Hello,

We are a clearance company. Our teams look at suspect packages for airports and rail operators, and we build our own field equipment. We need a small tracked bomb disposal robot with flippers for stairs, removable road wheels, a gripper arm and a camera mast. We plan 30 a year.

It rides on a tray in our van, so running gear and flippers must stay within 850 by 600 mm; arm and mast may overhang. With the wheels taken off by hand, it must pass a 520 mm gap. Two people lift it, so 27.5 kg ready to run is the limit.

It should carry 5 kg with the arm folded and hold 2.5 kg at full reach. The jaws must get 1 m ahead of the front wheels and 1.35 m above the floor, and take boxes 140 mm wide. It should keep up with a walker, 5 km/h, and climb ramps and stairs of 30° with 180 mm risers, loaded. The operator needs to see ahead, behind, into the jaws, and over the scene from at least 600 mm up.

Power comes from the pack that our other machines use: 25.2 V, 10 Ah, 150 by 84 by 78 mm, 1.6 kg. One pack should last two hours of mixed work and be changed outdoors without tools. Expect rain and mud. If the radio link drops, everything must stop and the arm must stay where it is, with the pictures still coming.

Our depot repairs these itself with hand tools. Arm and mast take the knocks, so they should come off quickly.

Parts and shop time should stay near €30,000 a robot. Our own machine shop will build it. It cuts metal in small batches, has no certified welder, and can't pay for moulds at this number.

Regards,
Head of equipment

**Design reasoning**

## What the arm does to a light robot

Full reach sets the hardest case. The jaws' grip lies 381 + 507 + 465 = 1,353 mm from the shoulder. I estimate the arm at 6 kg, centred 0.7 m out.

- **Shoulder:** 24.5 N × 1.35 m + 59 N × 0.7 m = 74 N m.
- **Tipping about the front axle:** load and arm give 2.5 × 1.30 + 6 × 0.65 = 7.1 kg m. The other 25.4 kg, 0.205 m behind the axle, give 5.2.

So the robot tips at full reach unless the flippers are down. As outriggers they must hold about 20 N m. The control computer holds the arm short of tipping, telescope taken as out and jaws as loaded with 5 kg, until the flippers' encoder shows them down, and keeps them there while the arm is out.

## Choices that fix the layout

| Question | Chosen | Alternative | Why it loses |
|---|---|---|---|
| Front wheels | geared to the track's hub | free-rolling | with the arm out they carry most of the weight, so pull is lost |
| Shoulder reducer | in the hull, with gears up through the deck | in line with the shoulder | its 40 mm radius doesn't fit under an axis 19 mm above the deck |
| Elbow, wrist, flippers | planetary motors and worm sets | strain-wave actuators | price; a worm also helps to hold the load |
| Forearm | 175 mm telescope, set by hand | fixed at the short length | the middle of the pads gets 1,347 mm up, just short |
| Hull | milled from one block | welded sheet | no welder, and the axle seats must line up |
| Mast lean | sprung friction joint | motor | price and mass, for something set before a run |

## Wheels outside, flippers between

From the hull outwards come the track, the flipper's belt, its outer plate and the front wheel. The wheel therefore comes off without touching the flipper: pull a plunger, then unscrew a hand nut.

The drive has to pass the flipper's plate. A 17-tooth pinion reaches through it and joins two equal 42-tooth gears, so wheel and track hub turn at one speed. At rated torque the teeth carry at most 10.5 / 0.0315 = 333 N. At the 18 N m peak, 571 / (8 × 1.5 × 0.4) = 119 MPa bends the aluminium gears' teeth, well under the 500 MPa or so at which 7075-T6 yields. The life of their anodised flanks against a steel pinion must still be worked out; if it is short, they become steel.

The rear axle slides 8 mm, forward to take the track and back to tension it.

## Torque at each axis

A worm with a lead angle of 4.8° passes on about 48% of the work.

| Axis | Needed | Rated |
|---|---|---|
| Traction, loaded, 30° | 36.4 kg × 9.81 × 0.5 = 179 N, plus rolling | 2 × 10.5 / 0.098 = 214 N |
| Flippers, half the loaded robot's weight on the tips | 179 N × 0.213 m = 38 N m | 40 N m; clutch slips at 45 |
| Shoulder | 74 N m | 85 N m |
| Elbow, 5 kg, telescope in | 39 + up to 20 (arm) = 59 N m | 60 N m |
| Wrist, 5 kg | 23 + 4.5 (hand) = 27 N m | 35 N m |
| Roll, 5 kg held 50 mm off axis | 2.5 N m | 3 N m |
| Pan, tilt | 1 kg, 50 mm off balance: 0.5 N m | 1.5 N m |
| Front camera | mostly seal drag | 0.3 N m |

The shoulder's 64 N m actuator works through 14, 24 and 21 teeth, a ratio of 1.5. At 85 N m the last gear sees 85 / 0.01575 = 5.4 kN. Hence case-hardened teeth 30 mm wide, and needle bearings inside the idler.

At the elbow, 60 / 0.03 = 2.0 kN pushes along the worm, so it runs in angular contact bearings. The upper arm tube, 35 by 1.5 mm, sees about 60 N m where it leaves its socket: 60,000 / 1,270 mm³ = 47 MPa, low for 6061-T6.

## Jaws that stay parallel

One worm turns two 25-tooth wheels, and each swings a pair of 92 mm links. Guide links keep the pads parallel from shut to 158 mm. The 17 N m is shared, so each pad presses with at least 8.5 / 0.092 = 92 N. Holding 5 kg then needs a friction of 49 / 184 = 0.27, which rubber pads should give. Mud leaves that too little margin for a suspect package: pads or grip force must improve until wet jaws hold 10 kg, perhaps with a larger motor. At today's force that takes a friction of 98 / 184 = 0.53. At the 20 N m peak the worm's thrust is 20 / 0.01875 = 1.1 kN, taken by a thrust ball bearing.

## Keeping the picture steady

Four disc springs press the mast's foot between friction washers with 6.3 kN. At a friction of 0.24 this holds 6,300 × 2 × 0.0156 × 0.24 = 47 N m. A 3 kg mast lying level, centred half a metre out, asks for 15. A hard knock from ahead or behind turns it instead of bending it. Toothed plates then level the head in 6° steps.

## Materials and processes for 30 a year

| Pieces | Material | Process, and what it asks |
|---|---|---|
| Hull, nose housings | aluminium 6061-T6 | milled; rounded inner corners |
| Deck, hatch, tray, tail bar | aluminium 5052-H32 | laser cut, kept flat |
| Worm housings, knuckles, palm, jaws | aluminium 7075-T6 | milled; dowel holes within 0.02 mm where mates are reamed apart |
| Arm and mast tubes | aluminium 6061-T6 | sawn; clamped or bonded, never welded |
| Outer flipper plates, gripper links | aluminium 7075-T6 | laser cut, then reamed |
| Pulleys; rims | acetal; PA6 | turned from bar: 120 rims a year don't pay for a mould |
| Shoulder gears | 16MnCr5 | hobbed, or shaped where a flange is in the way; case-hardened |
| Worms, joint shafts | 42CrMo4 | turned; the worms of joints and jaws are hardened and ground |

Motors, actuator, belts, tyres, cameras, radios and the five larger worm wheels are bought.

## Power, stop and cables

The pack stands in a kerb on the hull floor, held down by a foam pad under the hatch. Two relays feed all drives. A lost link drops them, and spring brakes close at traction, shoulder, elbow, wrist and roll. Cameras run from a separate branch.

Arm and mast each have one main cable outside, with a deck plug. The arm's is 9 mm thick, and 7.5 mm on to the hand; the mast's is 7 mm. A loop behind the elbow takes up the telescope's stroke. A slip ring lets the gripper turn endlessly.

## Building and repairing it

Worm gearboxes are built on the bench. The hull then takes nose, flipper and shoulder drives, rear axles, electronics and deck. Arm and mast follow as one module, and tracks, flippers and wheels come last.

The module is held by four M5 screws, two deck plugs and the flange sealant under its housing. The shoulder encoder's lead must also be unplugged inside the hull, 40 mm ahead of the hatch's opening.

## Check against the brief

The changes I ask for are still missing from the model below, and every one of them holds up its release.

- **Mass, 27.5 kg:** missed. My estimate is 31.4 kg, to be weighed. The large tyres, the gearboxes and the steel shafts are where I would look first. The robot must shed 3.9 kg and whatever brakes and splash cover add, at some cost in grip, stiffness and balance, or the buyer must say whether pack and wheels (1.6 + 4 × 0.6 = 4.0 kg) may be lifted in separately, which leaves only 0.1 kg for those additions.
- **Tray, 850 × 600 mm:** met, 754 × 541.
- **520 mm gap, wheels off by hand:** met, 462 over the shaft ends.
- **2.5 kg at full reach:** met on estimated arm mass, only with the flippers down.
- **5 kg folded:** met on the shoulder's torque with the telescope in and the grip within 0.9 m of the shoulder: 44 N m plus less than 41 for the arm, against 85. Not shown at the elbow, where forearm and hand held level ask for 49 × 0.80 + up to 20 = 59 of 60 N m; they must be weighed, and lightened if need be. Beyond about 0.6 m the flippers must be down, or the robot tips. Missed on the pads' hold, which must improve and is to be tested wet and muddy.
- **Reach:** met with the telescope out, 1.20 m ahead of the wheels and 1.52 m up.
- **140 mm boxes:** met, 158.
- **5 km/h:** met, 7.0 on wheels and 5.9 on tracks.
- **30° ramps:** met on thrust, with 35 N of the rated thrust left for rolling and belt losses; the tyres' grip, which must reach tan 30° = 0.58, is to be tested. **Stairs:** to be tested. The nosings lie 180 / sin 30° = 360 mm apart, less than the 410 mm between axles. The flippers' 38 of 40 N m is too close on an estimated mass: unless the robot gets lighter, they need a stronger motor and clutch.
- **Views:** met with four cameras, the highest 716 mm up at the usual lean.
- **Two hours:** to be tested. The pack allows 252 / 2 = 126 W on average, of which electronics, cameras and lamps take about 31.
- **Pack change without tools:** missed in rain; met in the dry, by ten quarter-turn studs with bails. In rain it needs shelter, because the open hatch bares the power board and the rear edge of the drive boards. They need a splash cover that leaves the pack's plug free, and the cables above them, which now reach up to the deck, must lie lower to make room for it.
- **Rain and mud:** to be tested. **Stop on lost link:** missed until flippers and jaws have their brakes, and then to be tested.
- **Quick removal of arm and mast:** to be tested, because of the encoder's lead and the sealant, which has to be renewed each time. A plug above the deck and an O-ring in a groove should replace them. The housing's foot must grow wider for the groove; a flat gasket would lift the housing and spread the shoulder's gears.
- **Depot repair with hand tools:** missed for pressed bearings. The buyer must say whether the depot has a press or will swap whole units.
- **30 a year without moulds or welding:** met.
- **€30,000:** not costed; parts and shop hours must be priced before release. Worm drives, a single strain-wave actuator and the hand-set telescope and mast serve it. The hull works against it: its block weighs about 27 kg before milling.

Weak spots I accept: about 0.5° of play at the shoulder moves the jaws 12 mm at full reach. The flippers share one shaft, so they can't move separately.

One I don't accept: the flippers have no brake and rely on a worm that only just locks itself, and so do the jaws. After a stop the robot could tip or drop its load. Both motors need spring brakes, for which tray, slip ring and the can round the jaws' motor must make room. Behind the flippers' motor 13 mm are free up to the radio modem's socket, behind the jaws' motor 5 mm, and all six ways of the slip ring are taken.

design.py (build123d, millimetres) builds the pieces and their assembly, and ends with product, the parts list, where each made piece names the folder of its shop programs. Part 1 of 5:

FILE: design.py
"""Tracked bomb disposal robot with flippers, removable wheels, gripper arm and camera mast."""

import functools
import math
from collections import defaultdict
from dataclasses import dataclass

from build123d import *


X, Y, Z = Vector(1, 0, 0), Vector(0, 1, 0), Vector(0, 0, 1)  # the nose points to -Y, the robot's left is +X
ORIGIN, BOTH, CUT = (0, 0, 0), (1, -1), Mode.SUBTRACT

# Fasteners and bearings
PITCH = {2: 0.4, 2.5: 0.45, 3: 0.5, 4: 0.7, 5: 0.8, 6: 1, 8: 1.25}  # ISO 261 coarse; all larger threads are 1 mm fine
CLEARANCE = {2: 2.4, 2.5: 2.9, 3: 3.4, 4: 4.5, 5: 5.5, 6: 6.6, 8: 9}  # ISO 273 medium
CAP_HEAD = {2: 3.8, 2.5: 4.5, 3: 5.5, 4: 7, 5: 8.5, 6: 10}
SCREW_NORM = {"Cap": "ISO4762", "Button": "ISO7380", "Countersunk": "ISO10642", "Set": "ISO4026"}
BEARINGS = {608: (8, 22, 7), 5902: (15, 28, 18), 6000: (10, 26, 8), 6001: (12, 28, 8), 6202: (15, 35, 11), 6800: (10, 19, 5), 6801: (12, 21, 5),
            6804: (20, 32, 7), 6805: (25, 37, 7), 6806: (30, 42, 7), 6901: (12, 24, 6), 6902: (15, 28, 7), 6905: (25, 42, 9), 7200: (10, 30, 9)}
BEARING_KINDS = {6000: "angular contact ball bearing 7000 B", 7200: "angular contact ball bearing 7200 B",  # for the worms' thrust and the gears' forces
                 5902: "combined needle and ball bearing NKIA 5902", 6805: "full-complement ball bearing 6805",
                 6902: "full-complement ball bearing 6902", 6905: "ball bearing 6905-2RS"}
LEAD_IN, DOWEL_POSITION = 0.5, 0.02  # the latter is the zone that holds a dowel hole's axis
DOWEL_SLIP = {3: 3.02, 4: 4.02, 6: 6.02}  # stock oversize reamers, for the piece that slips over pressed dowels
SHAFT, SLIP_SHAFT = 15, 14.97
KEY, KEY_SEAT, KEY_WAY = 5, 4.5, 9.8  # DIN 6885 on a 15 mm shaft: width, floor and roof from the axis
KEY_PLAY, SLIT, SLIT_SAW = 0.01, 1.5, 80  # keyways are JS9
CLAMP_WIDTH, CLAMP_SCREW, CLAMP_SLIT = 14, 8.5, 4  # a socket's collar; its screw and its slit's root from the tube's skin

# Hull
HULL_HALF, HULL_FRONT, HULL_REAR = 121, -238, 250
BELLY, FLOOR, HULL_TOP, DECK_UNDER, DECK_TOP = 58, 60.5, 142.5, 143.5, 146
DECK = DECK_TOP - DECK_UNDER
ROOM_HALF, ROOM_FRONT, ROOM_REAR, ROOM_CORNER = 112, -234, 241.5, 10.5
BAYS, BAY_HALF = [(-167, -65), (-55, 55), (65, 167)], 118.5  # where the side walls are thinned
AXLE_BAYS, AXLE_BAY_FLOOR = [(-227, -177), (177, 240)], 125  # and so above the axles' seats
NOTCH_HALF, NOTCH_Y = 66, -217
SCOOP_Y, SCOOP_RISE = -196, 16  # the belly rises toward the middle of the nose
TAIL_RADIUS = 28
SIDE_SCREWS = [(s * 116.5, y) for s in BOTH for y in (-232, -172, -60, 60, 172, 245)]
TAIL_SCREWS = [(s * x, 245.5) for s in BOTH for x in (18, 54, 90)]
DECK_SCREWS = SIDE_SCREWS + TAIL_SCREWS
TAIL_BAR, BROW_SCREWS = ((-100, 100), (239, HULL_REAR), (0, 5)), [(s * 35, -208) for s in BOTH]
HATCH_Y, HATCH, HATCH_OPENING = 70, (196, 260, 2), ((-80, 80), (-45, 187))  # 25 mm for the fingers before and behind the battery
HATCH_STUDS = [(s * 89, HATCH_Y + y) for s in BOTH for y in (-120, -40, 40, 120)] + [(0, HATCH_Y + s * 124) for s in BOTH]  # along all four edges
HATCH_FOAM, HATCH_GASKET = 3, 2  # the hatch's gasket as cut and as squeezed
FOAM, GASKET, BATTERY_PAD = 1.5, 1, 12  # closed-cell sheet as cut and as squeezed, and the pad as cut
BATTERY_Y, BATTERY = 120, (150, 84, 78)
TRAY_Z, TRAY_Y, TRAY = 104, -15, (222, 166, 2)
TRAY_SCREWS = [(s * 106, y) for s in BOTH for y in (-60, 60)]
POWER_BOARD, DRIVE_BOARD, BOARD_THICKNESS, STANDOFF = (160, 62), (98, 62), 1.6, 8
POWER_BOARD_AT, DRIVE_BOARDS_AT = (-21, 22), [(-51, -58), (51, -58)]
POWER_SOCKETS = {"battery": (63, -3.6), "left traction": (-3, -6), "right traction": (-3, 6), "shoulder": (3, -17), "drive boards": (3, 17),
                 "main switch": (56, -26), "watchdog": (45, -26), "charger": (48, 25), "computer": (-40, -26), "radios": (-29, -26), "dimming": (-67, -27),
                 **{name: (-67 + 11 * k, 26) for k, name in enumerate(("nose lamps", "head lamps", "cameras", "arm", "mast"))}}  # y toward the nose
DRIVE_SOCKETS = {"24 V": [(-43, -4), (43, -4)], "CAN": [(37, 18), (44, 18)], "ring encoder": [(-37.5 + 10.5 * k, 27) for k in range(4)],
                 "motor": [(x, -25) for x in (-36.5, -16.5, 6, 26)], "brakes": [(30, 27)]}  # their first pins
TRAY_UNITS = [("Traction controller", -82, 28), ("Traction controller", 82, 28), ("Radio modem", -28, 28),
              ("Video transmitter", 28, 28), ("Control computer", 22, -58)]  # hung under the tray
UNIT_SCREWS = (-18, 18)
SOCKET_THREAD, DECK_SOCKETS, ANTENNAS = 20, [(-42, -100), (42, -100)], [(-112, 105), (112, 105)]
REAR_CAMERA, MAIN_SWITCH, REAR_SOCKET = Vector(0, HULL_REAR, 112), Vector(-48, HULL_REAR, 125), Vector(-82, HULL_REAR, 125)
BREATHER = Vector(66, HULL_REAR, 122)
POD = Vector(0, -247, 114)
NOSE_INNER, NOSE_FRONT = 40, -25
POD_BEARING_AT, NOSE_WALL, POD_FLAT, POD_ROOM, CAMERA_AT = 43.5, 54.5, 2.2, (9, 17), 3  # the gasket under the camera is squeezed by a fifth
POD_SCREWS_AT, GROMMET, GROMMET_PITCH = 12, 12, 3
NOSE_SCREWS, NOSE_DOWEL, NOSE_CABLE = [(88, 21), (100, -34)], (116.5, -14), (100, 10)  # x and z from the pod's axis
NOSE_LAMP, NOSE_LAMP_SCREWS = (85, -20), (-12, 12)
CAMERA_SCREWS = (-14, 14)

# Running gear; stations are distances from the robot's middle plane
AXLE_Y, AXLE_Z = 205, 98
BELT_PITCH, PULLEY_TEETH, TIP_TEETH = 10, 52, 18
PULLEY_D, TIP_D, PULLEY_WIDTH, TRACK_WIDTH, FLIPPER_BELT_WIDTH = 163.7, 55.4, 31, 30, 26
TRACK_AT, FLIPPER_BELT_AT, FRONT_WHEEL_AT, REAR_WHEEL_AT = 130, 164, 196.5, 167
PULLEY_AT, PULLEY_WEB, TIP_PULLEY_AT = TRACK_AT - (PULLEY_WIDTH - TRACK_WIDTH) / 2, 23.5, 168.5
TRACK_CLEATS, FLIPPER_CLEATS = 67, 16
TYRE_WIDTH, RIM_D, RIM_WEB, KNOBS = 74, 132, 16.5, 26
PULLEY_CIRCLE, FLANGE_CIRCLE, CARRIER_CIRCLE, SUN_CIRCLE, PIN_CIRCLE, TRACTION_CIRCLE = 35, 75.5, 27.5, 24.5, 21, 20  # radii
REAR_CIRCLE, TRACTION_TURN = 25, 22.5  # the rear carrier's screws, which a key reaches through the hub, and the angle of the motor's
FLANGE_SCREWS, FLANGE, LOCK_HOLES = 13, 1.5, 12
MOTOR_PLATE, AXLE_SLIDE = (48, 52, 8), (-6.5, 1.5)  # the rear axle slides forward to take the track, and back to tension it
DRAW_SCREWS = [(s * (ROOM_HALF - MOTOR_PLATE[2] / 2), HULL_REAR, AXLE_Z) for s in BOTH]
GUIDE_SCREWS, GUIDE_Z, PIN_SEAT, TIP_THROW = (-60, 60), 76, 5.05, 1.2
FLIPPER_LENGTH, FLIPPER_ANGLE, PLATE, OUTER_PLATE = 213, 21, 3, 5
INNER_PLATE_AT, OUTER_PLATE_AT, FLIPPER_HUB_AT, SHAFT_END = 165, 190.5, 182, 226  # the inner plate lies within its belt, 5 mm from the track
FLIPPER_POSTS = [(x, s * y) for x, y in ((102, 38), (172, 21)) for s in BOTH] + [(FLIPPER_LENGTH, TIP_THROW)]
FLIPPER_SQUARE, FLIPPER_HUB_CIRCLE, FLIPPER_FLANGE, WHEEL_HUB_AT = 12.5, 22, 3.8, 200
INNER_COVER_AT, INNER_SUN_AT, OUTER_SUN_AT, OUTER_COVER_END, COVER_FLOOR = 171.7, 178.2, 196, 210.5, 6  # the front wheel's gear case
COVER_CIRCLE, COVER_SCREWS, COVER_DOWELS = 39.5, (-150, -50, 50, 150), (-100, 100)  # radius and angles
COVER_SLOT = 5  # a cover's second dowel lies in a slot of this length, which points at the first

# Gearing
MODULE, SUN_TEETH, LAY_TEETH, TRAIN_TEETH, CLUTCH_TEETH = 1.5, 42, 17, 20, 34
PINION_TEETH, PINION_SHIFT, IDLER_TEETH, SHOULDER_TEETH, GEAR_X, GEAR_WIDTH = 14, 0.3, 24, 21, -2, 30  # the shoulder's train
SMALL_MODULE, SMALL_TEETH, SMALL_PITCH_D = 1, 31, 12  # pan and tilt
GRIP_TEETH, GRIP_FACE, GRIP_PITCH_D, GRIP_WORM_LENGTH, GRIP_KEY = 25, 12, 18, 24, (0, 18)
GRIP_WORM_AT, GRIP_FORK = -39.5, 11.5
BACKLASH, SHOULDER_BACKLASH, WORM_BACKLASH, TOOTH_DEPTH = 0.1, 0.03, 0.2, 2.25
SUN_BORE, CLUTCH_BORE, IDLER_PIN_SEAT, SHOULDER_HEXAGON, SPINDLE_FLATS = 36, 25, 15.97, 17, 10
LAY_CENTRES = MODULE * (SUN_TEETH + LAY_TEETH) / 2
IDLER_CENTRES = MODULE * (IDLER_TEETH + SHOULDER_TEETH) / 2
PINION_CENTRES = MODULE * ((PINION_TEETH + IDLER_TEETH) / 2 + PINION_SHIFT)
SMALL_CENTRES = (SMALL_MODULE * SMALL_TEETH + SMALL_PITCH_D) / 2
GRIP_CENTRES = (MODULE * GRIP_TEETH + GRIP_PITCH_D) / 2
LID_CIRCLE, LID_LEAD = 26, Vector(0, -16, 6)  # the encoder's lead leaves the lid there
FORK, TANG_WEDGE = 12, (1.5, 1)  # a motor's tang is 3 mm into its worm's fork before the socket's thread bites; length and depth of its lead-in
PRELOAD_SHIM = 0.5  # the shim is picked at assembly, so that the worm's bearings have no play
COUNTER_Y, COUNTER_Z, FLIPPER_BOX_X, CLUTCH_X, TRAIN_AT, TRAIN_WIDTH = -167, 112, -39, -87.7, -54, 23
GEAR_KEY, CLUTCH_KEY, CASE_DOWELS = (-42.5, 22), (CLUTCH_X + 5.7, 22), [(s * 22, 13) for s in BOTH]  # keys: middle and length
YOKE_SCREWS = [(x, z) for x in (-17, 21) for z in (-23.5, -62)]
YOKE_EAR = Vector(-AXLE_Y - COUNTER_Y, AXLE_Z - COUNTER_Z, -69)  # where the cross shaft enters the flippers' yoke
ACTUATOR_X, ACTUATOR_CIRCLE, ACTUATOR_SCREWS, OUTPUT_CIRCLE = 48, 36, (0, 45, 135, 180, 225, 315), 18
POST_HALF, POSTS_X = 16.5, ((-14.5, -2.5), (28.5, 38.5))  # the shoulder yoke's posts on each side of its gears
POST_SCREWS, POST_DOWELS = [(s * y, x) for s in BOTH for y, x in ((10, -8.5), (21, 43))], [(-10, -8.5), (10, 33.5)]
DOWEL_IN_POST, DOWEL_IN_HOUSING = 7, 5


@dataclass
class WormBox:
    """The sizes of a worm gearbox, from the middle of its wheel; the worm has one start."""
    module: float
    teeth: int
    face: float
    pitch_d: float
    worm_length: float
    drum: float
    half: float
    hub_bearing: int
    worm_bearing: int
    socket_thread: float
    bore: float
    key: tuple  # middle, length, width and floor
    key_roof: float

    def __post_init__(self):
        self.centres = (self.module * self.teeth + self.pitch_d) / 2
        self.room = self.module * (self.teeth + 2) + 1
        self.hub, self.hub_seat, _ = BEARINGS[self.hub_bearing]
        _, self.worm_seat, self.journal = BEARINGS[self.worm_bearing]
        self.hub_end = self.face / 2 + 8
        self.output_face = self.hub_end + 12
        self.thrust_face = self.worm_length / 2 + 5 + self.journal
        self.end = self.thrust_face + 13
        self.motor_face = self.end + 3


LIGHT_BOX = WormBox(1.5, 28, 14, 18, 24, 29, 17, 6805, 6000, 30, SHAFT, (-3.5, 32, KEY, KEY_SEAT), KEY_WAY)  # flippers and wrist
ELBOW_BOX = WormBox(2, 30, 18, 24, 30, 35, 20, 6806, 7200, 33, 20, (-3.5, 36, 6, 6.5), 12.8)
GREASE_SCREW = (-ELBOW_BOX.drum, -17, 0)  # under the elbow's drum

# Arm
SHOULDER, ARM_X = Vector(0, -150, 165), 92
SHOULDER_HALF, SHOULDER_FEET = 77, [(x * 61, y * 31) for x in BOTH for y in BOTH]
SHOULDER_LEAD = (-30, SHOULDER.Y + 11)  # where its encoder's lead passes the deck
PINION_Z = SHOULDER.Z - IDLER_CENTRES - PINION_CENTRES
PANEL_SCREWS, CROWN_SCREWS = [(x, -19.5, z) for x in (-31, 31) for z in (-14, 3.5)], [(s * 44, 0, 20) for s in BOTH]
BLANKING_TAP, BLANKING_DRILL = 3.8, 4.4  # their holes end short of the bearing's seat
UPPER_ARM, FOREARM, TELESCOPE, HAND = 381, 507, 175, 335
UPPER_LEAN, FOREARM_RISE, HAND_DROP = 34, 12.5, 10.5
KNUCKLE_FLAT, KNUCKLE_SCREWS, KNUCKLE_DOWELS = 19.5, [(a * 16, b * 9) for a in BOTH for b in BOTH], [(a * 16, 0) for a in BOTH]
UPPER_TUBE_AT, FOOT_END, SOCKET_DEPTH, KNUCKLE_DOWEL_SEAT = 145, 175, 45, 5.97
SLEEVE_AT, SLEEVE_END, SLIDER_AT, HAND_TUBE_AT, HAND_TUBE_END = -93, 162, 102, -30, 181
STOP_SCREW_AT, COLLAR_PIN_AT, KNUCKLE_CLAMP, COLLAR_CLAMP = 173, 152, 27.5, 26.5
LEAD_HOLE_AT, CABLE_HOLE_AT, HAND_HOLE_AT = 187, 364, 39  # in upper arm, forearm and hand
COUPLER, COUPLER_AT, COUPLER_ANGLE, TIES_AT, TIES_ANGLE = 18, 212, -50, (260, 274), -44
ARM_CABLE, HAND_CABLE, MAST_CABLE, BUSH_WALLS = 9, 7.5, 7, 3  # 27, 19 and 20 cores; a bush is so much wider than its cable
ROLL_MOTOR_AT, ROLL_SPINDLE_AT, ROLL_SCREWS_AT, ROLL_LEADS_AT, GRIP_CAN_AT, GRIP_MOTOR_AT = 132, 138, 142, 163, 205, 292
CAMERA_BRACKET_AT, CAMERA_RISE = 181, 48
LINK, LINK_ANGLE, LINK_Z, PALM_HALF, PALM_NOSE = 92, 16, 10.2, 13.5, 29
LINK_SWING, LINK_POST_AT, LINK_SLOTS = (-2.3, 55), 38, ((11, 42), (50, 81))  # the links' angles with the jaws shut and open
GUIDE_OFFSET, PALM_SCREWS = (23.5, -22), [(s * 18.5, -31) for s in BOTH]
PAD_FACE, PARCEL = 24, (58.5, 96, 90)

# Mast and head
MAST, MAST_LEAN, MAST_TUBE_AT, MAST_HEAD_AT = 361, 32, 45, 284
MAST_EYE, MAST_BORE, STUB_FLATS, STUB_PIN_AT = 36, 26, 16, -5.2
SPRING, SPRING_FREE, SPRING_FITTED = 2, 2.8, 2.45  # two nested pairs of disc springs press with 6.3 kN, which holds the mast against 47 N m
ROSETTE, ROSETTE_TEETH, ROSETTE_TOOTH, ROSETTE_PINS = 2.5, 60, 0.6, 8  # to the middle of its teeth; their height; its pins' circle
ROSETTE_TURN = (180 / ROSETTE_TEETH + MAST_LEAN) % (360 / ROSETTE_TEETH)  # so that the teeth meet with the head upright
EAR_BACK, TONGUE_BACK, LEVER_STUD = -11, 12.5, 25
PAN_BASE_RISE, PAN_RISE, PAN_ANGLE, TILT_ANGLE = 19, 91, -20, 12
PAN_GLAND, PAN_BASE_SCREWS_Z = (-28.5, 0, 58), 23
YOKE_HALF, YOKE_DEEP, UPRIGHT_X, TILT_RISE, UPRIGHT_DROP, PAN_ARM_END = 35, 30, -36, 154, 19, 25
BARREL_X, BARREL_D, BARREL_REAR = 36, 80, 70
STAGE_Z, STAGE_MOTOR, STAGE_BOSS, WORM_SCREW_AT, STEADY_SCREW = 17, -29, 11, -16.8, (13.7, 16)  # the worm stage inside pan arm and upright
STAGE_SEAL, STAGE_SEAL_AT, STAGE_ENCODER_AT, STAGE_LEAD, STEADY_TOP = (35, 42, 4), -6.5, -5, 17.5, 23
BRACKET_SCREWS, BRACKET_DOWELS = [(-32, 4), (-22, -5.5)], [(-32, -5.5), (-22, 4)]
UPRIGHT_SCREWS, STAGE_CABLE = [(-28, 10), (-28, 23), (-10.5, 6)], (-16, 16.5)  # y and z on the pan arm's end
PAN_COVER_SCREWS = [(-31, -16), (49, 20), (49, -20)]
UPRIGHT_COVER_SCREWS = [(24, 20), (24, -20), (-169, 29), (-169, -29)]
NECK_SCREWS, LAMP_SCREWS, LAMP_BRACKET_AT, LAMP_SPREAD, LAMP_SEAT = (-12, 12), (-8, 8), 28, 22, 46

# Turned outlines: (diameter, length) steps along +Z, outside and then inside; a third figure is a thread's pitch
POD_BODY = [(11.97, 11), (12, 5), (15, 5), (52, 77), (15, 5), (12, 5)], [(7, 47)]
CAMERA_SHELL = [(43.9, 2), (48, 24)], [(7, 5), (37, 17), (40.2, 4)]
REAR_CARRIER = [(27.95, 12), (72, 4), (41, 46.5)], [(25, 14), (32, 27), (35, 11), (37, 1.6), (35, 8.9)]
REAR_AXLE = [(20, 21), (18, 20), (15, 11), (SLIP_SHAFT, 35)], []
SEAL_SLEEVE = [(20, 12)], [(15, 12)]
REAR_HUB = [(57.9, 5), (80, 6), (57.9, 19.5), (29.9, 4), (28.4, 2), (30, 7, 1)], [(43, 20), (15, 23.5)]
FRONT_AXLE = [(27.95, 6), (66, 5), (30, 8), (25, 39), (23.9, 1.3), (25, 2.7)], [(21, 3), (16, 45), (18, 14)]
AXLE_BUSH = [(18.04, 14), (24, 4.8)], [(15.05, 18.8)]
FRONT_HUB = [(48, 19), (57.9, 5), (80, 6), (57.9, 5), (55, 9.2)], [(42, 9), (38, 21), (42, 14.2)]
WHEEL_HUB = [(35.9, 4), (55, 9), (29.9, 4), (28.4, 2), (30, 7, 1)], [(24, 6), (21.5, 13.8), (24, 6.2)]
WHEEL_SPACER = [(15.5, 14)], [(12.1, 14)]
CROSS_SHAFT = [(12, 26), (SHAFT, 2 * WHEEL_HUB_AT - 0.4), (12, 26)], []
FLIPPER_HUB = [(26, 4.7), (56, FLIPPER_FLANGE), (26, 8.5), (20, 1)], []
RIM = [(RIM_D, TYRE_WIDTH)], [(127, RIM_WEB), (30.1, 5), (127, 52.5)]
WHEEL_NUT = [(56, 8)], [(30, 8, 1)]
PULLEY = [(PULLEY_D, 12.5), (155, 6), (PULLEY_D, 12.5)], [(145, PULLEY_WEB), (58, 5), (145, 2.5)]
FLIPPER_PULLEY = [(PULLEY_D, 10), (155, 6), (PULLEY_D, 10)], [(147, 21), (58, 5)]
TIP_PULLEY = [(TIP_D, 5.5), (47, 6), (TIP_D, 10)], [(19, 5), (16.5, 11.5), (19, 5)]
FLIPPER_POST = [(10, OUTER_PLATE_AT - INNER_PLATE_AT - PLATE)], []
LAY_SHAFT = [(10, 5), (12.5, 0.5), (MODULE * (LAY_TEETH + 2), OUTER_SUN_AT + 8 - INNER_SUN_AT), (12.5, 0.5), (10, 5)], []
SPACER = [(18.5, 3)], [(15.1, 3)]
END_CAP = [(20, 5)], []
TRAIN_GEAR = [(MODULE * (TRAIN_TEETH + 2), TRAIN_WIDTH)], [(SHAFT, TRAIN_WIDTH)]
GEAR_SPACER = [(24, 9)], [(15.1, 9)]
PINION_SHAFT = [(16, 12.5), (MODULE * (PINION_TEETH + 2 + 2 * PINION_SHIFT), GEAR_WIDTH), (17, 11), (50, 6), (23.97, 2.5)], []
IDLER = [(MODULE * (IDLER_TEETH + 2), GEAR_WIDTH)], [(22, GEAR_WIDTH)]
SHOULDER_GEAR = [(MODULE * (SHOULDER_TEETH + 2), GEAR_WIDTH)], [(15.9, GEAR_WIDTH)]
WORM = [(10, 8), (13.5, 5), (21, 24), (13.5, 5), (10, 8.4), (9.6, FORK + 0.6)], []
ELBOW_WORM = [(10, 9), (15.5, 5), (28, 30), (15.5, 5), (10, 9.4), (9.6, FORK + 0.6)], []
COUPLING_RING, GRIP_COUPLING_RING = ([(13.5, FORK + 0.5)], [(9.63, FORK + 0.5)]), ([(10.5, GRIP_FORK)], [(8.03, GRIP_FORK)])
GEARBOX_LID = [(45.95, 8.5), (58, 8)], [(37, 6.5), (34, 6), (26, 4)]
GEARBOX_COVER = [(45.95, 8.5), (58, 5)], [(37, 6.5), (34, 5.5)]
ELBOW_LID = [(64.95, 9.5), (70, 2.5), (48, 4.5)], [(42, 6.5), (34, 6), (26, 4)]
MOTOR_SOCKET = [(28.4, 4), (30, 6.5, 1), (28.4, 2), (35, 12)], [(24, 12.5), (14, 3), (31, 9)]
WRIST_SOCKET = [(28.4, 4), (30, 6.5, 1), (28.4, 2), (35, 3 + SOCKET_DEPTH)], [(24, 12.5), (14, 3), (30.05, SOCKET_DEPTH)]
ELBOW_SOCKET = [(31.4, 4), (33, 6.5, 1), (31.4, 2), (40, 3 + SOCKET_DEPTH)], [(25, 12.5), (14, 3), (35.05, SOCKET_DEPTH)]
JOINT_SHAFT = [(48, 5), (SLIP_SHAFT, 41.8)], []
ELBOW_SHAFT = [(48, 5), (19.98, 40.8), (SLIP_SHAFT, 5)], []
COUNTER_SHAFT = [(19, 2), (15, 7), (SLIP_SHAFT, 71.8)], []
SHOULDER_SHAFT = [(19.9, 21.8), (24, 11), (20, 7), (19.95, 8), (17.5, 38), (19.95, 44.8), (SLIP_SHAFT, 21)], []
THRUST_RING = [(36, 3.8)], [(24.1, 3.8)]
ARM_CAP = [(30, 16)], [(6.6, 8), (11, 8)]
MAST_STUB = [(28.4, 4.5), (30, 6.5, 1), (28.4, 2), (37, 2), (MAST_BORE - 0.1, 28.5), (18, 8.5), (16.4, 2), (18, 7, 1)], [(24, 3), (20, 33)]
MAST_NUT = [(MAST_EYE, 8)], [(18, 8, 1)]
ARM_FOOT = [(30, 155), (39, 35)], [(0, 70), (24, 90), (35.05, 30)]
MAST_FOOT = [(44, MAST_EYE), (30, 27), (25.9, 40)], [(0, 60), (20, 43)]
TUBE_CAP = [(35, 3), (31.9, 8)], [(ARM_CABLE + BUSH_WALLS, 3), (28, 8)]
HAND_CAP = TUBE_CAP[0], [(0, 3), (28, 8)]
SLIDER_PLUG = [(31.7, 8), (25.9, 12)], [(20, 20)]
ROLL_HOUSING = [(31.95, 49), (38, 19)], [(14, 3), (24, 19), (26, 30), (28, 8), (30.4, 2), (30, 6, 1)]
ROLL_NUT = [(28.4, 1.5), (30, 4.5, 1), (28.4, 2), (38, 2.5)], [(24, 3.5), (16.4, 7)]
ROLL_SPINDLE = [(11.97, 9.5), (12.01, 6.5), (11.97, 28.9), (11.5, 1.1), (12.01, 8), (16, 11), (32, 2), (26.4, 2), (28, 6, 1)], [(0, 21), (5, 54)]  # tight in its 6901 and 6001
GRIP_CAN = [(32, 63), (26, 27), (22.4, 2), (24, 6.5, 1), (22.4, 4.5)], [(28, 9, 1), (28.4, 2), (26, 48), (23, 28), (10, 3), (19.5, 13)]
GRIP_WORM = [(8, 19.5), (11, 8), (GRIP_PITCH_D + 2 * MODULE, GRIP_WORM_LENGTH), (11, 4), (7, 10)], []
HEAD_WORM = [(12, 10), (9, 5), (14, 16), (4.96, 9)], [(6, 8.5)]
DRIVE_POST = [(7.95, 3.2), (11.97, 3.1), (SLIP_SHAFT, 2 * LINK_Z), (11.97, 3.1), (7.95, 3.2)], []
LINK_POST = [(8, 2 * LINK_Z)], []
GUIDE_POST = [(5.95, 3.2), (7.03, 3.1), (10, 20.4), (7.03, 3.1), (5.95, 3.2)], []
JAW_PIN = [(5.95, 1.5), (5, 0.8), (5.95, 26.6), (10, 1.5)], []
CAMERA_CAN = [(48, 40), (46.4, 2), (48, 14)], [(7, 3), (44, 53)]
PAN_BASE = [(40, 33), (57, 58)], [(0, 40), (48, 39), (50.4, 2), (50, 10, 1)]
SPINDLE_END = [(STAGE_SEAL[0], 6), (14.5, 1), (12, 17), (11.97, 9), (11.5, 1.1), (11.97, 0.9)]
PAN_SPINDLE = [(50, 7, 1), (48.4, 2), (57, 2), *SPINDLE_END], [(42, 8), (28, 5), (7, 33)]
TILT_SPINDLE = [(45, 27), *SPINDLE_END], [(12, 26), (7, 36)]
BARREL = [(BARREL_D, 130)], [(0, 4), (72, 116), (75.4, 2), (75, 8, 1)]
BEZEL = [(75, 5.5, 1), (73.4, 2), (82, 8)], [(62, 10.5), (72, 5)]

ALU, HARD_ALU, SHEET_ALU = "aluminium 6061-T6", "aluminium 7075-T6", "aluminium 5052-H32"
STEEL, STAINLESS, BRONZE, ACETAL = "alloy steel 42CrMo4", "stainless steel 303", "phosphor bronze", "acetal (POM)"
NYLON, GEAR_STEEL = "PA6", "case-hardening steel 16MnCr5"
OLIVE, BLACK, ANODISED = "#62655a paint", "#1d1f24 paint", "black anodised aluminium"
BLUED, BRIGHT = "blackened steel", "stainless steel"

PIECES, THREADS = {}, []


def listed(name, **facts):
    """Enters a piece in the parts list, with the threads that its features cut."""
    def enter(make):
        PIECES[name] = facts

        @functools.cache
        @functools.wraps(make)
        def once():
            THREADS.clear()
            shape = make()
            if THREADS:
                facts["threads"] = list(THREADS)
            return shape
        once.facts, once.title = facts, name
        return once
    return enter


def made(name, material, finish, **more):
    return listed(name, folder=name.lower().replace(" ", "_"), material=material, finish=finish, **more)


def bought(name, what, finish, grams, **more):
    return listed(name, bought=what, finish=finish, grams=grams, **more)


# Features; each works on the part that is being built

def seat(at=ORIGIN, z=Z, x=None):
    return Location(Plane(Vector(at), x_dir=x or (Y if abs(Vector(z).X) > 0.9 else X), z_dir=z))


def polar(radius, angle, z=0):
    return Vector(radius * math.cos(math.radians(angle)), radius * math.sin(math.radians(angle)), z)


def circle(radius, count, z=0, start=0):
    return [polar(radius, start + 360 * k / count, z) for k in range(count)]


def level(points, z):
    return [(x, y, z) for x, y in points]


def thread(d, at, way, length, male=False):
    THREADS.append({"male": male, "d": d, "pitch": PITCH.get(d, 1), "from": list(Vector(at)), "to": list(Vector(at) + way * length)})


def rod(d, length, points=(ORIGIN,), way=Z, mode=Mode.ADD):
    with Locations(*[seat(p, way) for p in points]):
        Cylinder(d / 2, length, align=(Align.CENTER, Align.CENTER, Align.MIN), mode=mode)


def taper(d0, d1, length, points=(ORIGIN,), way=Z, mode=Mode.ADD):
    with Locations(*[seat(p, way) for p in points]):
        Cone(d0 / 2, d1 / 2, length, align=(Align.CENTER, Align.CENTER, Align.MIN), mode=mode)


def hole(d, depth, points=(ORIGIN,), way=Z, mouth=0):
    """Holes that run from the points along way; mouth is the width of a 45 degree lead-in."""
    rod(d, depth, points, way, CUT)
    if mouth:
        taper(d + 2 * mouth, d, mouth, points, way, CUT)


def blind_hole(d, depth, points, way):
    hole(d, depth, points, way)
    taper(d, 0, 0.3 * d, [Vector(p) + way * depth for p in points], way, CUT)


def countersink(size, depth, points, way):
    hole(CLEARANCE[size], depth, points, way, (2.24 * size - CLEARANCE[size]) / 2)  # ISO 10642


def tap(size, depth, points, way, blind=True):
    pitch = PITCH.get(size, 1)
    hole(size, depth, points, way)
    if blind:
        hole(size - pitch, depth + 2 * pitch, points, way)
    for point in points:
        thread(size, point, way, depth)


def block(x, y, z, radius=0, along=Axis.Z, mode=Mode.ADD):
    """A box between the limits x, y and z; its edges along one axis are rounded."""
    low, size = [min(v) for v in (x, y, z)], [abs(v[1] - v[0]) for v in (x, y, z)]
    box = Solid.make_box(*size, Plane(low))
    add(box.fillet(radius, box.edges().filter_by(along)) if radius else box, mode=mode)


def pad(sketch, start, end, plane=Plane.XY, mode=Mode.ADD):
    extrude(plane.offset(start) * sketch, end - start, dir=plane.z_dir, mode=mode)


def rounded(corners, radius=0):
    """A polygon; a third figure gives a corner a radius of its own."""
    with BuildSketch() as sketch:
        with BuildLine():
            Polyline(*[c[:2] for c in corners], close=True)
        make_face()
        for corner in corners:
            if size := (corner[2] if len(corner) > 2 else radius):
                fillet(sketch.vertices().sort_by_distance((*corner[:2], 0))[0], size)
    return sketch.sketch


def symmetric(half):
    return half + [(-c[0], *c[1:]) for c in reversed(half)]


def lobe(big, small, length):
    """The outline round two circles, at the origin and on +X."""
    angle = math.degrees(math.acos((big - small) / length))
    with BuildSketch() as sketch:
        with BuildLine():
            rear = ThreePointArc(polar(big, angle), (-big, 0), polar(big, -angle))
            tip = ThreePointArc(X * length + polar(small, -angle), (length + small, 0), X * length + polar(small, angle))
            Line(rear @ 1, tip @ 0)
            Line(tip @ 1, rear @ 0)
        make_face()
    return sketch.sketch


def regular(sides, flats, radius):
    """A square or hexagon with rounded corners and a flat toward +X."""
    return rounded([tuple(p)[:2] for p in circle(flats / 2 / math.cos(math.pi / sides), sides, 0, 180 / sides)], radius)


def flatted(diameter, flats):
    """A round with two flats, toward +Y and -Y."""
    with BuildSketch() as sketch:
        Circle(diameter / 2)
        Rectangle(2 * diameter, flats, mode=Mode.INTERSECT)
    return sketch.sketch


def pare(section, start, end):
    """Cuts a shaft down to a section."""
    with BuildSketch() as waste:
        Circle(SHAFT)
        add(section, mode=CUT)
    pad(waste.sketch, start, end, mode=CUT)


def outline(steps, inside=False, lead_in=LEAD_IN, bevel=0):
    """The (radius, z) corners of turned steps, with a lead-in on every edge that stands proud, except at grooves and deep in small bores."""
    out = -1 if inside else 1
    heights, points, z = [out * s[0] / 2 for s in steps], [], 0
    for k, (d, length, *_) in enumerate(steps):
        breaks = []
        for others in (heights[:k], heights[k + 1:]):
            proud = heights[k] - max(others, default=-math.inf)
            breaks.append(min(lead_in, proud / 2, length / 4) if d and proud >= 0.6 and not (inside and others and d < max(12, length / 4)) else 0)
        if bevel and heights[k] == max(heights):  # a worm's ends, down to its root
            breaks = [bevel, bevel]
        points += [(d / 2 - out * breaks[0], z), (d / 2, z + breaks[0]), (d / 2, z + length - breaks[1]), (d / 2 - out * breaks[1], z + length)]
        z += length
    return list(dict.fromkeys((round(r, 4), round(z, 4)) for r, z in points))


def turned(steps, start=0, plane=Plane.XY, bevel=0, mode=Mode.ADD):
    """Revolves a turned outline about the plane's normal, from start on."""
    outer, inner = steps
    solid = round(sum(s[1] for s in outer) - sum(s[1] for s in inner), 4)
    corners = outline(outer, bevel=bevel) + outline(inner + [(0, solid)] * (solid > 0), True)[::-1]
    revolve(plane * (Plane.XZ * rounded([(r, z + start) for r, z in corners])), Axis(plane.origin, plane.z_dir), mode=mode)
    for side in (outer, inner):
        for k, step in enumerate(side):
            if len(step) > 2:
                thread(step[0], plane.origin + plane.z_dir * (start + sum(s[1] for s in side[:k])), plane.z_dir, step[1], side is outer)


def keyway(start, end, width=KEY, roof=KEY_WAY):
    block((0, roof), [s * (width + KEY_PLAY) / 2 for s in BOTH], (start, end), mode=CUT)


def keyseat(middle, length, width=KEY, floor=KEY_SEAT):
    with BuildSketch() as slot:
        with Locations((0, middle)):
            SlotOverall(length, width, rotation=90)
    pad(slot.sketch, floor, floor + width, Plane.YZ, CUT)


def involute(module, teeth, backlash, shift=0):
    """A 20 degree gear outline with a tooth on +X."""
    pitch, pressure = module * teeth / 2, math.radians(20)
    base, tip, root = pitch * math.cos(pressure), pitch + (1 + shift) * module, pitch - (1.25 - shift) * module
    thickness = module * (math.pi / 2 + 2 * shift * math.tan(pressure)) - backlash
    first = max(base, root)
    radii = [first + (tip - first) * share for share in (0, 0.1, 0.35, 0.65, 1)]
    rolls = [math.acos(min(1, base / r)) for r in radii]
    halves = [math.degrees(thickness / (2 * pitch) + math.tan(pressure) - pressure - math.tan(a) + a) for a in rolls]
    step = 360 / teeth
    with BuildLine() as tooth:
        for s in BOTH:
            Spline(*[polar(r, s * h) for r, h in zip(radii, halves)])
            if root < base:
                Line(polar(root, s * halves[0]), polar(base, s * halves[0]))
        ThreePointArc(polar(tip, -halves[-1]), polar(tip, 0), polar(tip, halves[-1]))
        ThreePointArc(polar(root, halves[0]), polar(root, step / 2), polar(root, step - halves[0]))
    return Face(Wire([edge.rotate(Axis.Z, k * step) for k in range(teeth) for edge in tooth.edges()]))


def spur(teeth, width, backlash=BACKLASH, shift=0):
    pad(involute(MODULE, teeth, backlash, shift), 0, width)


def worm_teeth(module, teeth, width, worm_d):
    """Right-hand teeth at the worm's lead angle, centred on z = 0."""
    twist = math.degrees(2 * width / (worm_d * teeth))
    face = involute(module, teeth, WORM_BACKLASH).face().rotate(Axis.Z, -twist / 2).translate(-Z * (width / 2))
    add(Solid.extrude_linear_with_rotation(face, (0, 0, -width / 2), (0, 0, width), twist))


def worm_groove(module, pitch_d, length):
    """Cuts a single right-hand start, with a tooth on +X at z = 0."""
    lead, flank = math.pi * module, math.tan(math.radians(20))
    corners = [(pitch_d / 2 + h * module, s * (lead / 4 + h * module * flank)) for h, s in ((-1.25, -1), (1.2, -1), (1.2, 1), (-1.25, 1))]
    path = Edge.make_helix(lead, lead, pitch_d / 2)
    groove = Solid.sweep((Plane.XZ * rounded(corners)).face(), Wire([path]), is_frenet=True).rotate(Axis.Z, 180)
    turns = math.ceil(length / 2 / lead + 0.5)
    for k in range(-turns, turns):
        add(groove.translate(Z * (k * lead)), mode=CUT)


# Hull

def hull_plan():
    return rounded(symmetric([(NOTCH_HALF, NOTCH_Y, ROOM_CORNER), (NOTCH_HALF, HULL_FRONT, 0), (HULL_HALF, HULL_FRONT, 0), (HULL_HALF, HULL_REAR, 4)]))


def scoop(origin=Vector()):
    """Cuts the rise of the belly toward the middle of the nose."""
    start = Pos(Vector(0, SCOOP_Y, BELLY) - origin) * (Plane.XZ * rounded(symmetric([(NOSE_INNER - 2, 0), (160, -30), (160, -60)])))
    extrude(start, 100, dir=(0, -1, math.tan(math.radians(SCOOP_RISE))), mode=CUT)


def on_axle(side, y, radius, count=4, start=45):
    return [(side * HULL_HALF, y + p.X, AXLE_Z + p.Y) for p in circle(radius, count, 0, start)]


def axle_slots():
    """For the rear carrier's pilot and its four screws."""
    with BuildSketch() as slots:
        for width, points in ((28, [Vector()]), (CLEARANCE[4], circle(REAR_CIRCLE, 4, 0, 45))):
            with Locations(*[p + (AXLE_Y + sum(AXLE_SLIDE) / 2, AXLE_Z) for p in points]):
                SlotCenterToCenter(AXLE_SLIDE[1] - AXLE_SLIDE[0], width)
    return slots.sketch


def on_nose(side, points, y=HULL_FRONT):
    return [(side * x, y, POD.Z + z) for x, z in points]


UNDER_FLIPPER_YOKE = [(FLIPPER_BOX_X + z, COUNTER_Y + x, BELLY) for x, z in YOKE_SCREWS]
UNDER_SHOULDER_YOKE = [(x, SHOULDER.Y + y, BELLY) for y, x in POST_SCREWS]


@made("Hull", ALU, OLIVE)
def make_hull():
    with BuildPart() as hull:
        pad(hull_plan(), BELLY, HULL_TOP)
        pad(rounded([(HULL_FRONT, BELLY), (HULL_REAR, BELLY, TAIL_RADIUS), (HULL_REAR, DECK_TOP), (HULL_FRONT, DECK_TOP)]),
            -HULL_HALF, HULL_HALF, Plane.YZ, Mode.INTERSECT)
        scoop()
        # The room inside, with its floor raised over the scoop and the tail
        ledges = [c for y in (-60, 60) for c in ((BAY_HALF, y - 5), (101, y - 5, 3), (101, y + 5, 3), (BAY_HALF, y + 5))]
        pad(rounded(symmetric([(BAY_HALF, BAYS[0][0]), *ledges, (BAY_HALF, BAYS[-1][1])]), ROOM_CORNER), FLOOR, DECK_TOP, mode=CUT)
        block((-ROOM_HALF, ROOM_HALF), (-199, -130), (FLOOR, DECK_TOP), ROOM_CORNER, mode=CUT)
        block((-ROOM_HALF, ROOM_HALF), (130, 225), (FLOOR, DECK_TOP), ROOM_CORNER, mode=CUT)
        block((-ROOM_HALF, ROOM_HALF), (180, 234), (64, DECK_TOP), ROOM_CORNER, mode=CUT)
        block((-ROOM_HALF, ROOM_HALF), (180, ROOM_REAR), (71, DECK_TOP), ROOM_CORNER, mode=CUT)
        block((-ROOM_HALF, ROOM_HALF), (NOTCH_Y + 3, -170), (66, DECK_TOP), ROOM_CORNER, mode=CUT)
        block((-ROOM_HALF, ROOM_HALF), (-100, 100), (TRAY_Z, DECK_TOP), mode=CUT)
        for bay in BAYS:
            block((-BAY_HALF, BAY_HALF), bay, (TRAY_Z, DECK_TOP), ROOM_CORNER, mode=CUT)
        for wall, mode in ((3, Mode.ADD), (0.3, CUT)):  # the battery's kerb
            block((-BATTERY[0] / 2 - wall, BATTERY[0] / 2 + wall), (BATTERY_Y - BATTERY[1] / 2 - wall, BATTERY_Y + BATTERY[1] / 2 + wall),
                  (FLOOR, FLOOR + 9), ROOM_CORNER + wall, mode=mode)
        for side in BOTH:
            block((side * (NOTCH_HALF + 4), side * ROOM_HALF), (ROOM_FRONT, -170), (64, DECK_TOP), ROOM_CORNER, mode=CUT)
            for bay in AXLE_BAYS:
                block((side * (NOTCH_HALF + 4), side * BAY_HALF), bay, (AXLE_BAY_FLOOR, DECK_TOP), ROOM_CORNER, mode=CUT)
            hole(28, HULL_HALF - ROOM_HALF, [(side * HULL_HALF, -AXLE_Y, AXLE_Z)], -X * side, LEAD_IN)
            tap(4, HULL_HALF - ROOM_HALF, on_axle(side, -AXLE_Y, CARRIER_CIRCLE), -X * side, False)
            pad(axle_slots(), side * ROOM_HALF, side * HULL_HALF, Plane.YZ, CUT)
            hole(CLEARANCE[4], 5, on_nose(side, NOSE_SCREWS), Y)
            hole(GROMMET, 6, on_nose(side, [NOSE_CABLE]), Y)
            blind_hole(4, 6, on_nose(side, [NOSE_DOWEL]), Y)
            tap(5, 10, [(side * HULL_HALF, y, GUIDE_Z) for y in GUIDE_SCREWS], -X * side)
        tap(4, 9, level(DECK_SCREWS, HULL_TOP) + level(TRAY_SCREWS, TRAY_Z), -Z)
        hole(CLEARANCE[5], FLOOR - BELLY, UNDER_FLIPPER_YOKE + UNDER_SHOULDER_YOKE)
        tail = HULL_REAR - ROOM_REAR
        hole(CLEARANCE[3], tail, [REAR_CAMERA + Z * z for z in CAMERA_SCREWS], -Y)
        hole(7, tail, [REAR_CAMERA], -Y)
        tap(16, tail, [MAIN_SWITCH, REAR_SOCKET], -Y, False)
        tap(12, tail, [BREATHER], -Y, False)
        hole(CLEARANCE[4], tail + ROOM_CORNER, DRAW_SCREWS, -Y)
    return hull.part


@made("Deck", SHEET_ALU, OLIVE)
def make_deck():
    with BuildPart() as deck:
        pad(hull_plan(), 0, DECK)
        block(*HATCH_OPENING, (0, DECK), 8, mode=CUT)
        block((POSTS_X[0][0] - 0.5, POSTS_X[1][1] + 0.5), [SHOULDER.Y + s * (POST_HALF + 0.5) for s in BOTH], (0, DECK), 1, mode=CUT)  # for the shoulder yoke's posts
        hole(8, DECK, [(*SHOULDER_LEAD, 0)])
        tap(3, DECK, level(BROW_SCREWS, DECK), -Z, False)
        hole(CLEARANCE[4], DECK, level(DECK_SCREWS, 0))
        hole(CLEARANCE[5], DECK, [(x, SHOULDER.Y + y, 0) for x, y in SHOULDER_FEET])
        for size, points in ((8, HATCH_STUDS), (6.3, ANTENNAS), (SOCKET_THREAD + 0.3, DECK_SOCKETS)):
            hole(size, DECK, level(points, 0))
    return deck.part


@made("Tail bar", SHEET_ALU, OLIVE)
def make_tail_bar():
    with BuildPart() as bar:
        block(*TAIL_BAR, 3)
        hole(CLEARANCE[4], TAIL_BAR[2][1], level(TAIL_SCREWS, 0))
    return bar.part


@made("Deck gasket", "foam", "black rubber")
def make_deck_gasket():
    with BuildPart() as gasket:
        pad(hull_plan(), 0, FOAM)
        pad(rounded(symmetric([(NOTCH_HALF + 5, NOTCH_Y + 5), (NOTCH_HALF + 5, ROOM_FRONT + 1), (ROOM_HALF - 1, ROOM_FRONT + 1), (ROOM_HALF - 1, ROOM_REAR - 2)]), 8), 0, FOAM, mode=CUT)
        hole(CLEARANCE[4], FOAM, level(DECK_SCREWS, 0))
        hole(11, FOAM, level(ANTENNAS, 0))
    return gasket.part


def hatch_plate(thickness):
    block((-HATCH[0] / 2, HATCH[0] / 2), (HATCH_Y - HATCH[1] / 2, HATCH_Y + HATCH[1] / 2), (0, thickness), 8)
    hole(CLEARANCE[5], thickness, level(HATCH_STUDS, 0))


@made("Hatch", SHEET_ALU, OLIVE)
def make_hatch():
    with BuildPart() as hatch:
        hatch_plate(HATCH[2])
    return hatch.part


@made("Hatch gasket", "foam", "black rubber")
def make_hatch_gasket():
    with BuildPart() as gasket:
        hatch_plate(HATCH_FOAM)
        block(*HATCH_OPENING, (0, HATCH_FOAM), 8, mode=CUT)
    return gasket.part


@made("Battery pad", "foam", "black rubber")
def make_battery_pad():
    with BuildPart() as cushion:
        block((-60, 60), (-25, 25), (0, BATTERY_PAD), 8)
    return cushion.part


def board_holes(size):
    """In the corners, and on a long board in the middle too."""
    return [(x * (size[0] / 2 - 4), y * (size[1] / 2 - 4)) for x in (BOTH if size[0] < 130 else (1, 0, -1)) for y in BOTH]


BOARDS = [("Power board", POWER_BOARD, POWER_BOARD_AT)] + [("Drive board", DRIVE_BOARD, at) for at in DRIVE_BOARDS_AT]
BOARD_POSTS = [(x + dx, y + dy) for _, size, (x, y) in BOARDS for dx, dy in board_holes(size)]


@made("Tray", SHEET_ALU, "aluminium")
def make_tray():
    with BuildPart() as tray:
        block((-TRAY[0] / 2, TRAY[0] / 2), (TRAY_Y - TRAY[1] / 2, TRAY_Y + TRAY[1] / 2), (0, TRAY[2]), 5)
        block((-95, 95), (-24, -9.5), (0, TRAY[2]), 6, mode=CUT)  # cable way
        hole(CLEARANCE[4], TRAY[2], level(TRAY_SCREWS, 0))
        hole(CLEARANCE[3], TRAY[2], [(x, y + dy, 0) for _, x, y in TRAY_UNITS for dy in UNIT_SCREWS])
        hole(4.2, TRAY[2], level(BOARD_POSTS, 0))
        for x, y in (((-90, -14), (-88, -32)), ((34, 90), (-88, -32)), ((-72, -38), (2, 58)), ((-14, 20), (2, 58)), ((38, 72), (2, 42))):
            block(x, y, (0, TRAY[2]), 6, mode=CUT)
    return tray.part


def bare_board(size):
    with BuildPart() as board:
        block((-size[0] / 2, size[0] / 2), (-size[1] / 2, size[1] / 2), (0, BOARD_THICKNESS))
        hole(3.2, BOARD_THICKNESS, level(board_holes(size), 0))
    return board.part


@made("Power board", "FR4", "#1c6b3a plastic")
def make_power_board():
    return bare_board(POWER_BOARD)


@made("Drive board", "FR4", "#1c6b3a plastic")
def make_drive_board():
    return bare_board(DRIVE_BOARD)

def nose(side):
    """A nose housing about the pod's axis. The left one holds the pod's motor; the right one passes its cable."""
    back, leg, top, bottom = HULL_FRONT - POD.Y, NOTCH_Y - POD.Y - 0.2, DECK_TOP - POD.Z, BELLY - POD.Z
    lamp_x, lamp_z = side * NOSE_LAMP[0], NOSE_LAMP[1]
    with BuildPart() as housing:
        pad(rounded([(NOSE_FRONT, bottom - 3), (leg, bottom - 3), (leg, top), (NOSE_FRONT, top, 20)]), side * NOSE_INNER, side * HULL_HALF, Plane.YZ)
        block((side * NOSE_INNER, side * HULL_HALF), (NOSE_FRONT, leg), (bottom - 20, bottom))
        scoop(POD)
        fillet(housing.edges().group_by(Axis.Y)[0].sort_by(Axis.Z)[0], 12)
        block((-HULL_HALF, HULL_HALF), (NOSE_FRONT, leg), (bottom - 20, bottom), mode=CUT)
        plan = [(NOSE_INNER, -30, 0), (HULL_HALF, -30, 0), (HULL_HALF, back, 0), (NOTCH_HALF - 0.2, back, 0), (NOTCH_HALF - 0.2, leg, 11), (NOSE_INNER, leg, 0)]
        pad(rounded([(side * x, y, r) for x, y, r in plan]), bottom, top, mode=Mode.INTERSECT)
        room = [(44, -36), (93, -36), (93, -26, 2), (111, -26), (111, -8, 0.4), (118, -8), (118, 28), (95, 28), (95, 14, 2), (81, 14, 2), (81, 28), (44, 28),
                (44, 14), (NOSE_WALL, 14, 3), (NOSE_WALL, -14, 3), (44, -14)]
        pad(rounded([(side * x, *rest) for x, *rest in room], 6.5), 13.5, -leg, Plane.XZ, CUT)
        block((side * NOSE_WALL, side * 118), (-21, leg), (-6, 14), 6.5, Axis.Y, CUT)
        block((side * 44, side * 64), (-20, leg), (-28, -14), 6.5, Axis.Y, CUT)
        block((side * 44, side * 70), (14, leg), (-36, 28), 6.5, Axis.Y, CUT)
        hole(21, POD_BEARING_AT + 5 - NOSE_INNER, [X * side * NOSE_INNER], X * side, LEAD_IN)  # lip seal and bearing
        hole(18, NOSE_WALL - 3 - NOSE_INNER, [X * side * NOSE_INNER], X * side)
        hole(7 if side > 0 else 14, NOSE_WALL - NOSE_INNER, [X * side * NOSE_INNER], X * side)
        if side > 0:
            hole(CLEARANCE[2], 3, [(NOSE_WALL - 3, 0, z) for z in (-5.5, 5.5)], X)
        block((lamp_x - 17, lamp_x + 17), (NOSE_FRONT, NOSE_FRONT + 6), (lamp_z - 10.5, lamp_z + 10.5), 10, Axis.Y, CUT)
        hole(6, 12, [(lamp_x, NOSE_FRONT, lamp_z)], Y)
        tap(3, 5.5, [(lamp_x + x, NOSE_FRONT + 6, lamp_z) for x in NOSE_LAMP_SCREWS], Y, False)
        tap(4, 10, [(side * x, back, z) for x, z in NOSE_SCREWS], -Y)
        hole(4, 6, [(side * NOSE_DOWEL[0], back, NOSE_DOWEL[1])], -Y)
    return housing.part


@made("Left nose", ALU, OLIVE)
def make_left_nose():
    return nose(1)


@made("Right nose", ALU, OLIVE)
def make_right_nose():
    return nose(-1)


def plain(steps, start=0):
    with BuildPart() as piece:
        turned(steps, start)
    return piece.part


@made("Pod", ALU, "#45484a paint")
def make_pod():
    with BuildPart() as pod:
        turned(POD_BODY, -NOSE_WALL - 5)
        block((POD_FLAT, 30), (-30, 30), (-24.5, 24.5), mode=CUT)
        block((-21, 4), *[(-half, half) for half in POD_ROOM], 5.2, Axis.X, CUT)  # for the camera's plug; the cable's bore ends in it
        block((-7, 7), (-1.5, 1.5), (POD_BEARING_AT, POD_BEARING_AT + 5), mode=CUT)  # takes the motor's flats
        hole(CLEARANCE[3], 16, [(-POD_SCREWS_AT, y, 0) for y in CAMERA_SCREWS], X)
        hole(6.5, 14, [(-POD_SCREWS_AT, y, 0) for y in CAMERA_SCREWS], -X)
    return pod.part


@made("Camera gasket", "rubber NBR", "black rubber")
def make_camera_gasket():
    with BuildPart() as gasket:
        rod(44, GASKET)
        hole(2 * POD_ROOM[0], GASKET)
        hole(CLEARANCE[3], GASKET, [X * x for x in CAMERA_SCREWS])
    return gasket.part


@made("Camera shell", ALU, BLACK)
def make_camera_shell():
    with BuildPart() as shell:
        turned(CAMERA_SHELL)
        tap(3, 5, [(x, 0, 0) for x in CAMERA_SCREWS], Z, False)
    return shell.part


# Running gear

@made("Rear carrier", ALU, ANODISED)
def make_rear_carrier():
    with BuildPart() as carrier:
        turned(REAR_CARRIER, -12)
        hole(CLEARANCE[4], 4, circle(REAR_CIRCLE, 4, 0, 45))
    return carrier.part


@made("Motor plate", ALU, "aluminium")
def make_motor_plate():
    """Carries a traction motor inside the hull, and takes the carrier's screws and the draw screw."""
    length, height, thick = MOTOR_PLATE
    with BuildPart() as plate:
        block((-length / 2, length / 2), (-height / 2, height / 2), (0, thick), 4)
        hole(28, thick, [Z * thick], -Z, LEAD_IN)
        countersink(4, thick, circle(TRACTION_CIRCLE, 4, thick, TRACTION_TURN), -Z)
        tap(4, thick, circle(REAR_CIRCLE, 4, thick, 45), -Z, False)
        tap(4, 10.5, [(-length / 2, 0, thick / 2)], X, False)
    return plate.part


@made("Rear axle", STAINLESS, BRIGHT)
def make_rear_axle():
    with BuildPart() as axle:
        turned(REAR_AXLE)
        block((-7.2, 7.2), (-4, 4), (0, 10.5), 2.6, mode=CUT)  # takes the motor's flats
        keyseat(75, 20)
        tap(6, 10, [Z * 87], -Z)
    return axle.part


@made("Seal sleeve", STAINLESS, BRIGHT)
def make_seal_sleeve():
    return plain(SEAL_SLEEVE)


@made("Rear hub", HARD_ALU, ANODISED)
def make_rear_hub():
    with BuildPart() as hub:
        turned(REAR_HUB)
        keyway(20, 43.5)
        tap(4, 6, circle(PULLEY_CIRCLE, 4, 11), -Z, False)
        blind_hole(PIN_SEAT, 7, circle(PIN_CIRCLE, 2, 30.5, 90), -Z)
        hole(5, 30.5, circle(REAR_CIRCLE, LOCK_HOLES, 0, 45))  # for the 3 mm key that locks the carrier; the rim covers them
    return hub.part


@made("Front axle", HARD_ALU, ANODISED)
def make_front_axle():
    with BuildPart() as axle:
        turned(FRONT_AXLE, -6)
        hole(CLEARANCE[4], 5, circle(CARRIER_CIRCLE, 4, 0, 45))
    return axle.part


@made("Axle bush", BRONZE, "bronze")
def make_axle_bush():
    return plain(AXLE_BUSH)


@made("Front hub", HARD_ALU, ANODISED)
def make_front_hub():
    with BuildPart() as hub:
        turned(FRONT_HUB)
        tap(4, 6, circle(PULLEY_CIRCLE, 8, 30), -Z, False)
        tap(3, 9, circle(SUN_CIRCLE, 3, 44.2), -Z)
    return hub.part


def tooth_gaps(diameter, teeth):
    """For T10 belts to DIN 7721: flanks at 40 degrees, 6.2 wide at the rim and 3.5 deep."""
    with BuildSketch() as gaps:
        with PolarLocations(diameter / 2, teeth):
            add(rounded([(0.5, -3.3), (0.5, 3.3), (-3.5, 1.85, 1.55), (-3.5, -1.85, 1.55)]))
    pad(gaps.sketch, 0, PULLEY_WIDTH, mode=CUT)


def large_pulley(steps):
    web = steps[1][0][1]
    turned(steps)
    tooth_gaps(PULLEY_D, PULLEY_TEETH)
    hole(32, 5, circle(55.5, 8, web, 22.5))
    hole(CLEARANCE[4], 5, circle(PULLEY_CIRCLE, 4, web))


@made("Pulley", ACETAL, "black plastic")
def make_pulley():
    with BuildPart() as pulley:
        large_pulley(PULLEY)
        for face, way in ((0, Z), (PULLEY_WIDTH, -Z)):
            tap(3, 8, circle(FLANGE_CIRCLE, FLANGE_SCREWS, face), way)
    return pulley.part
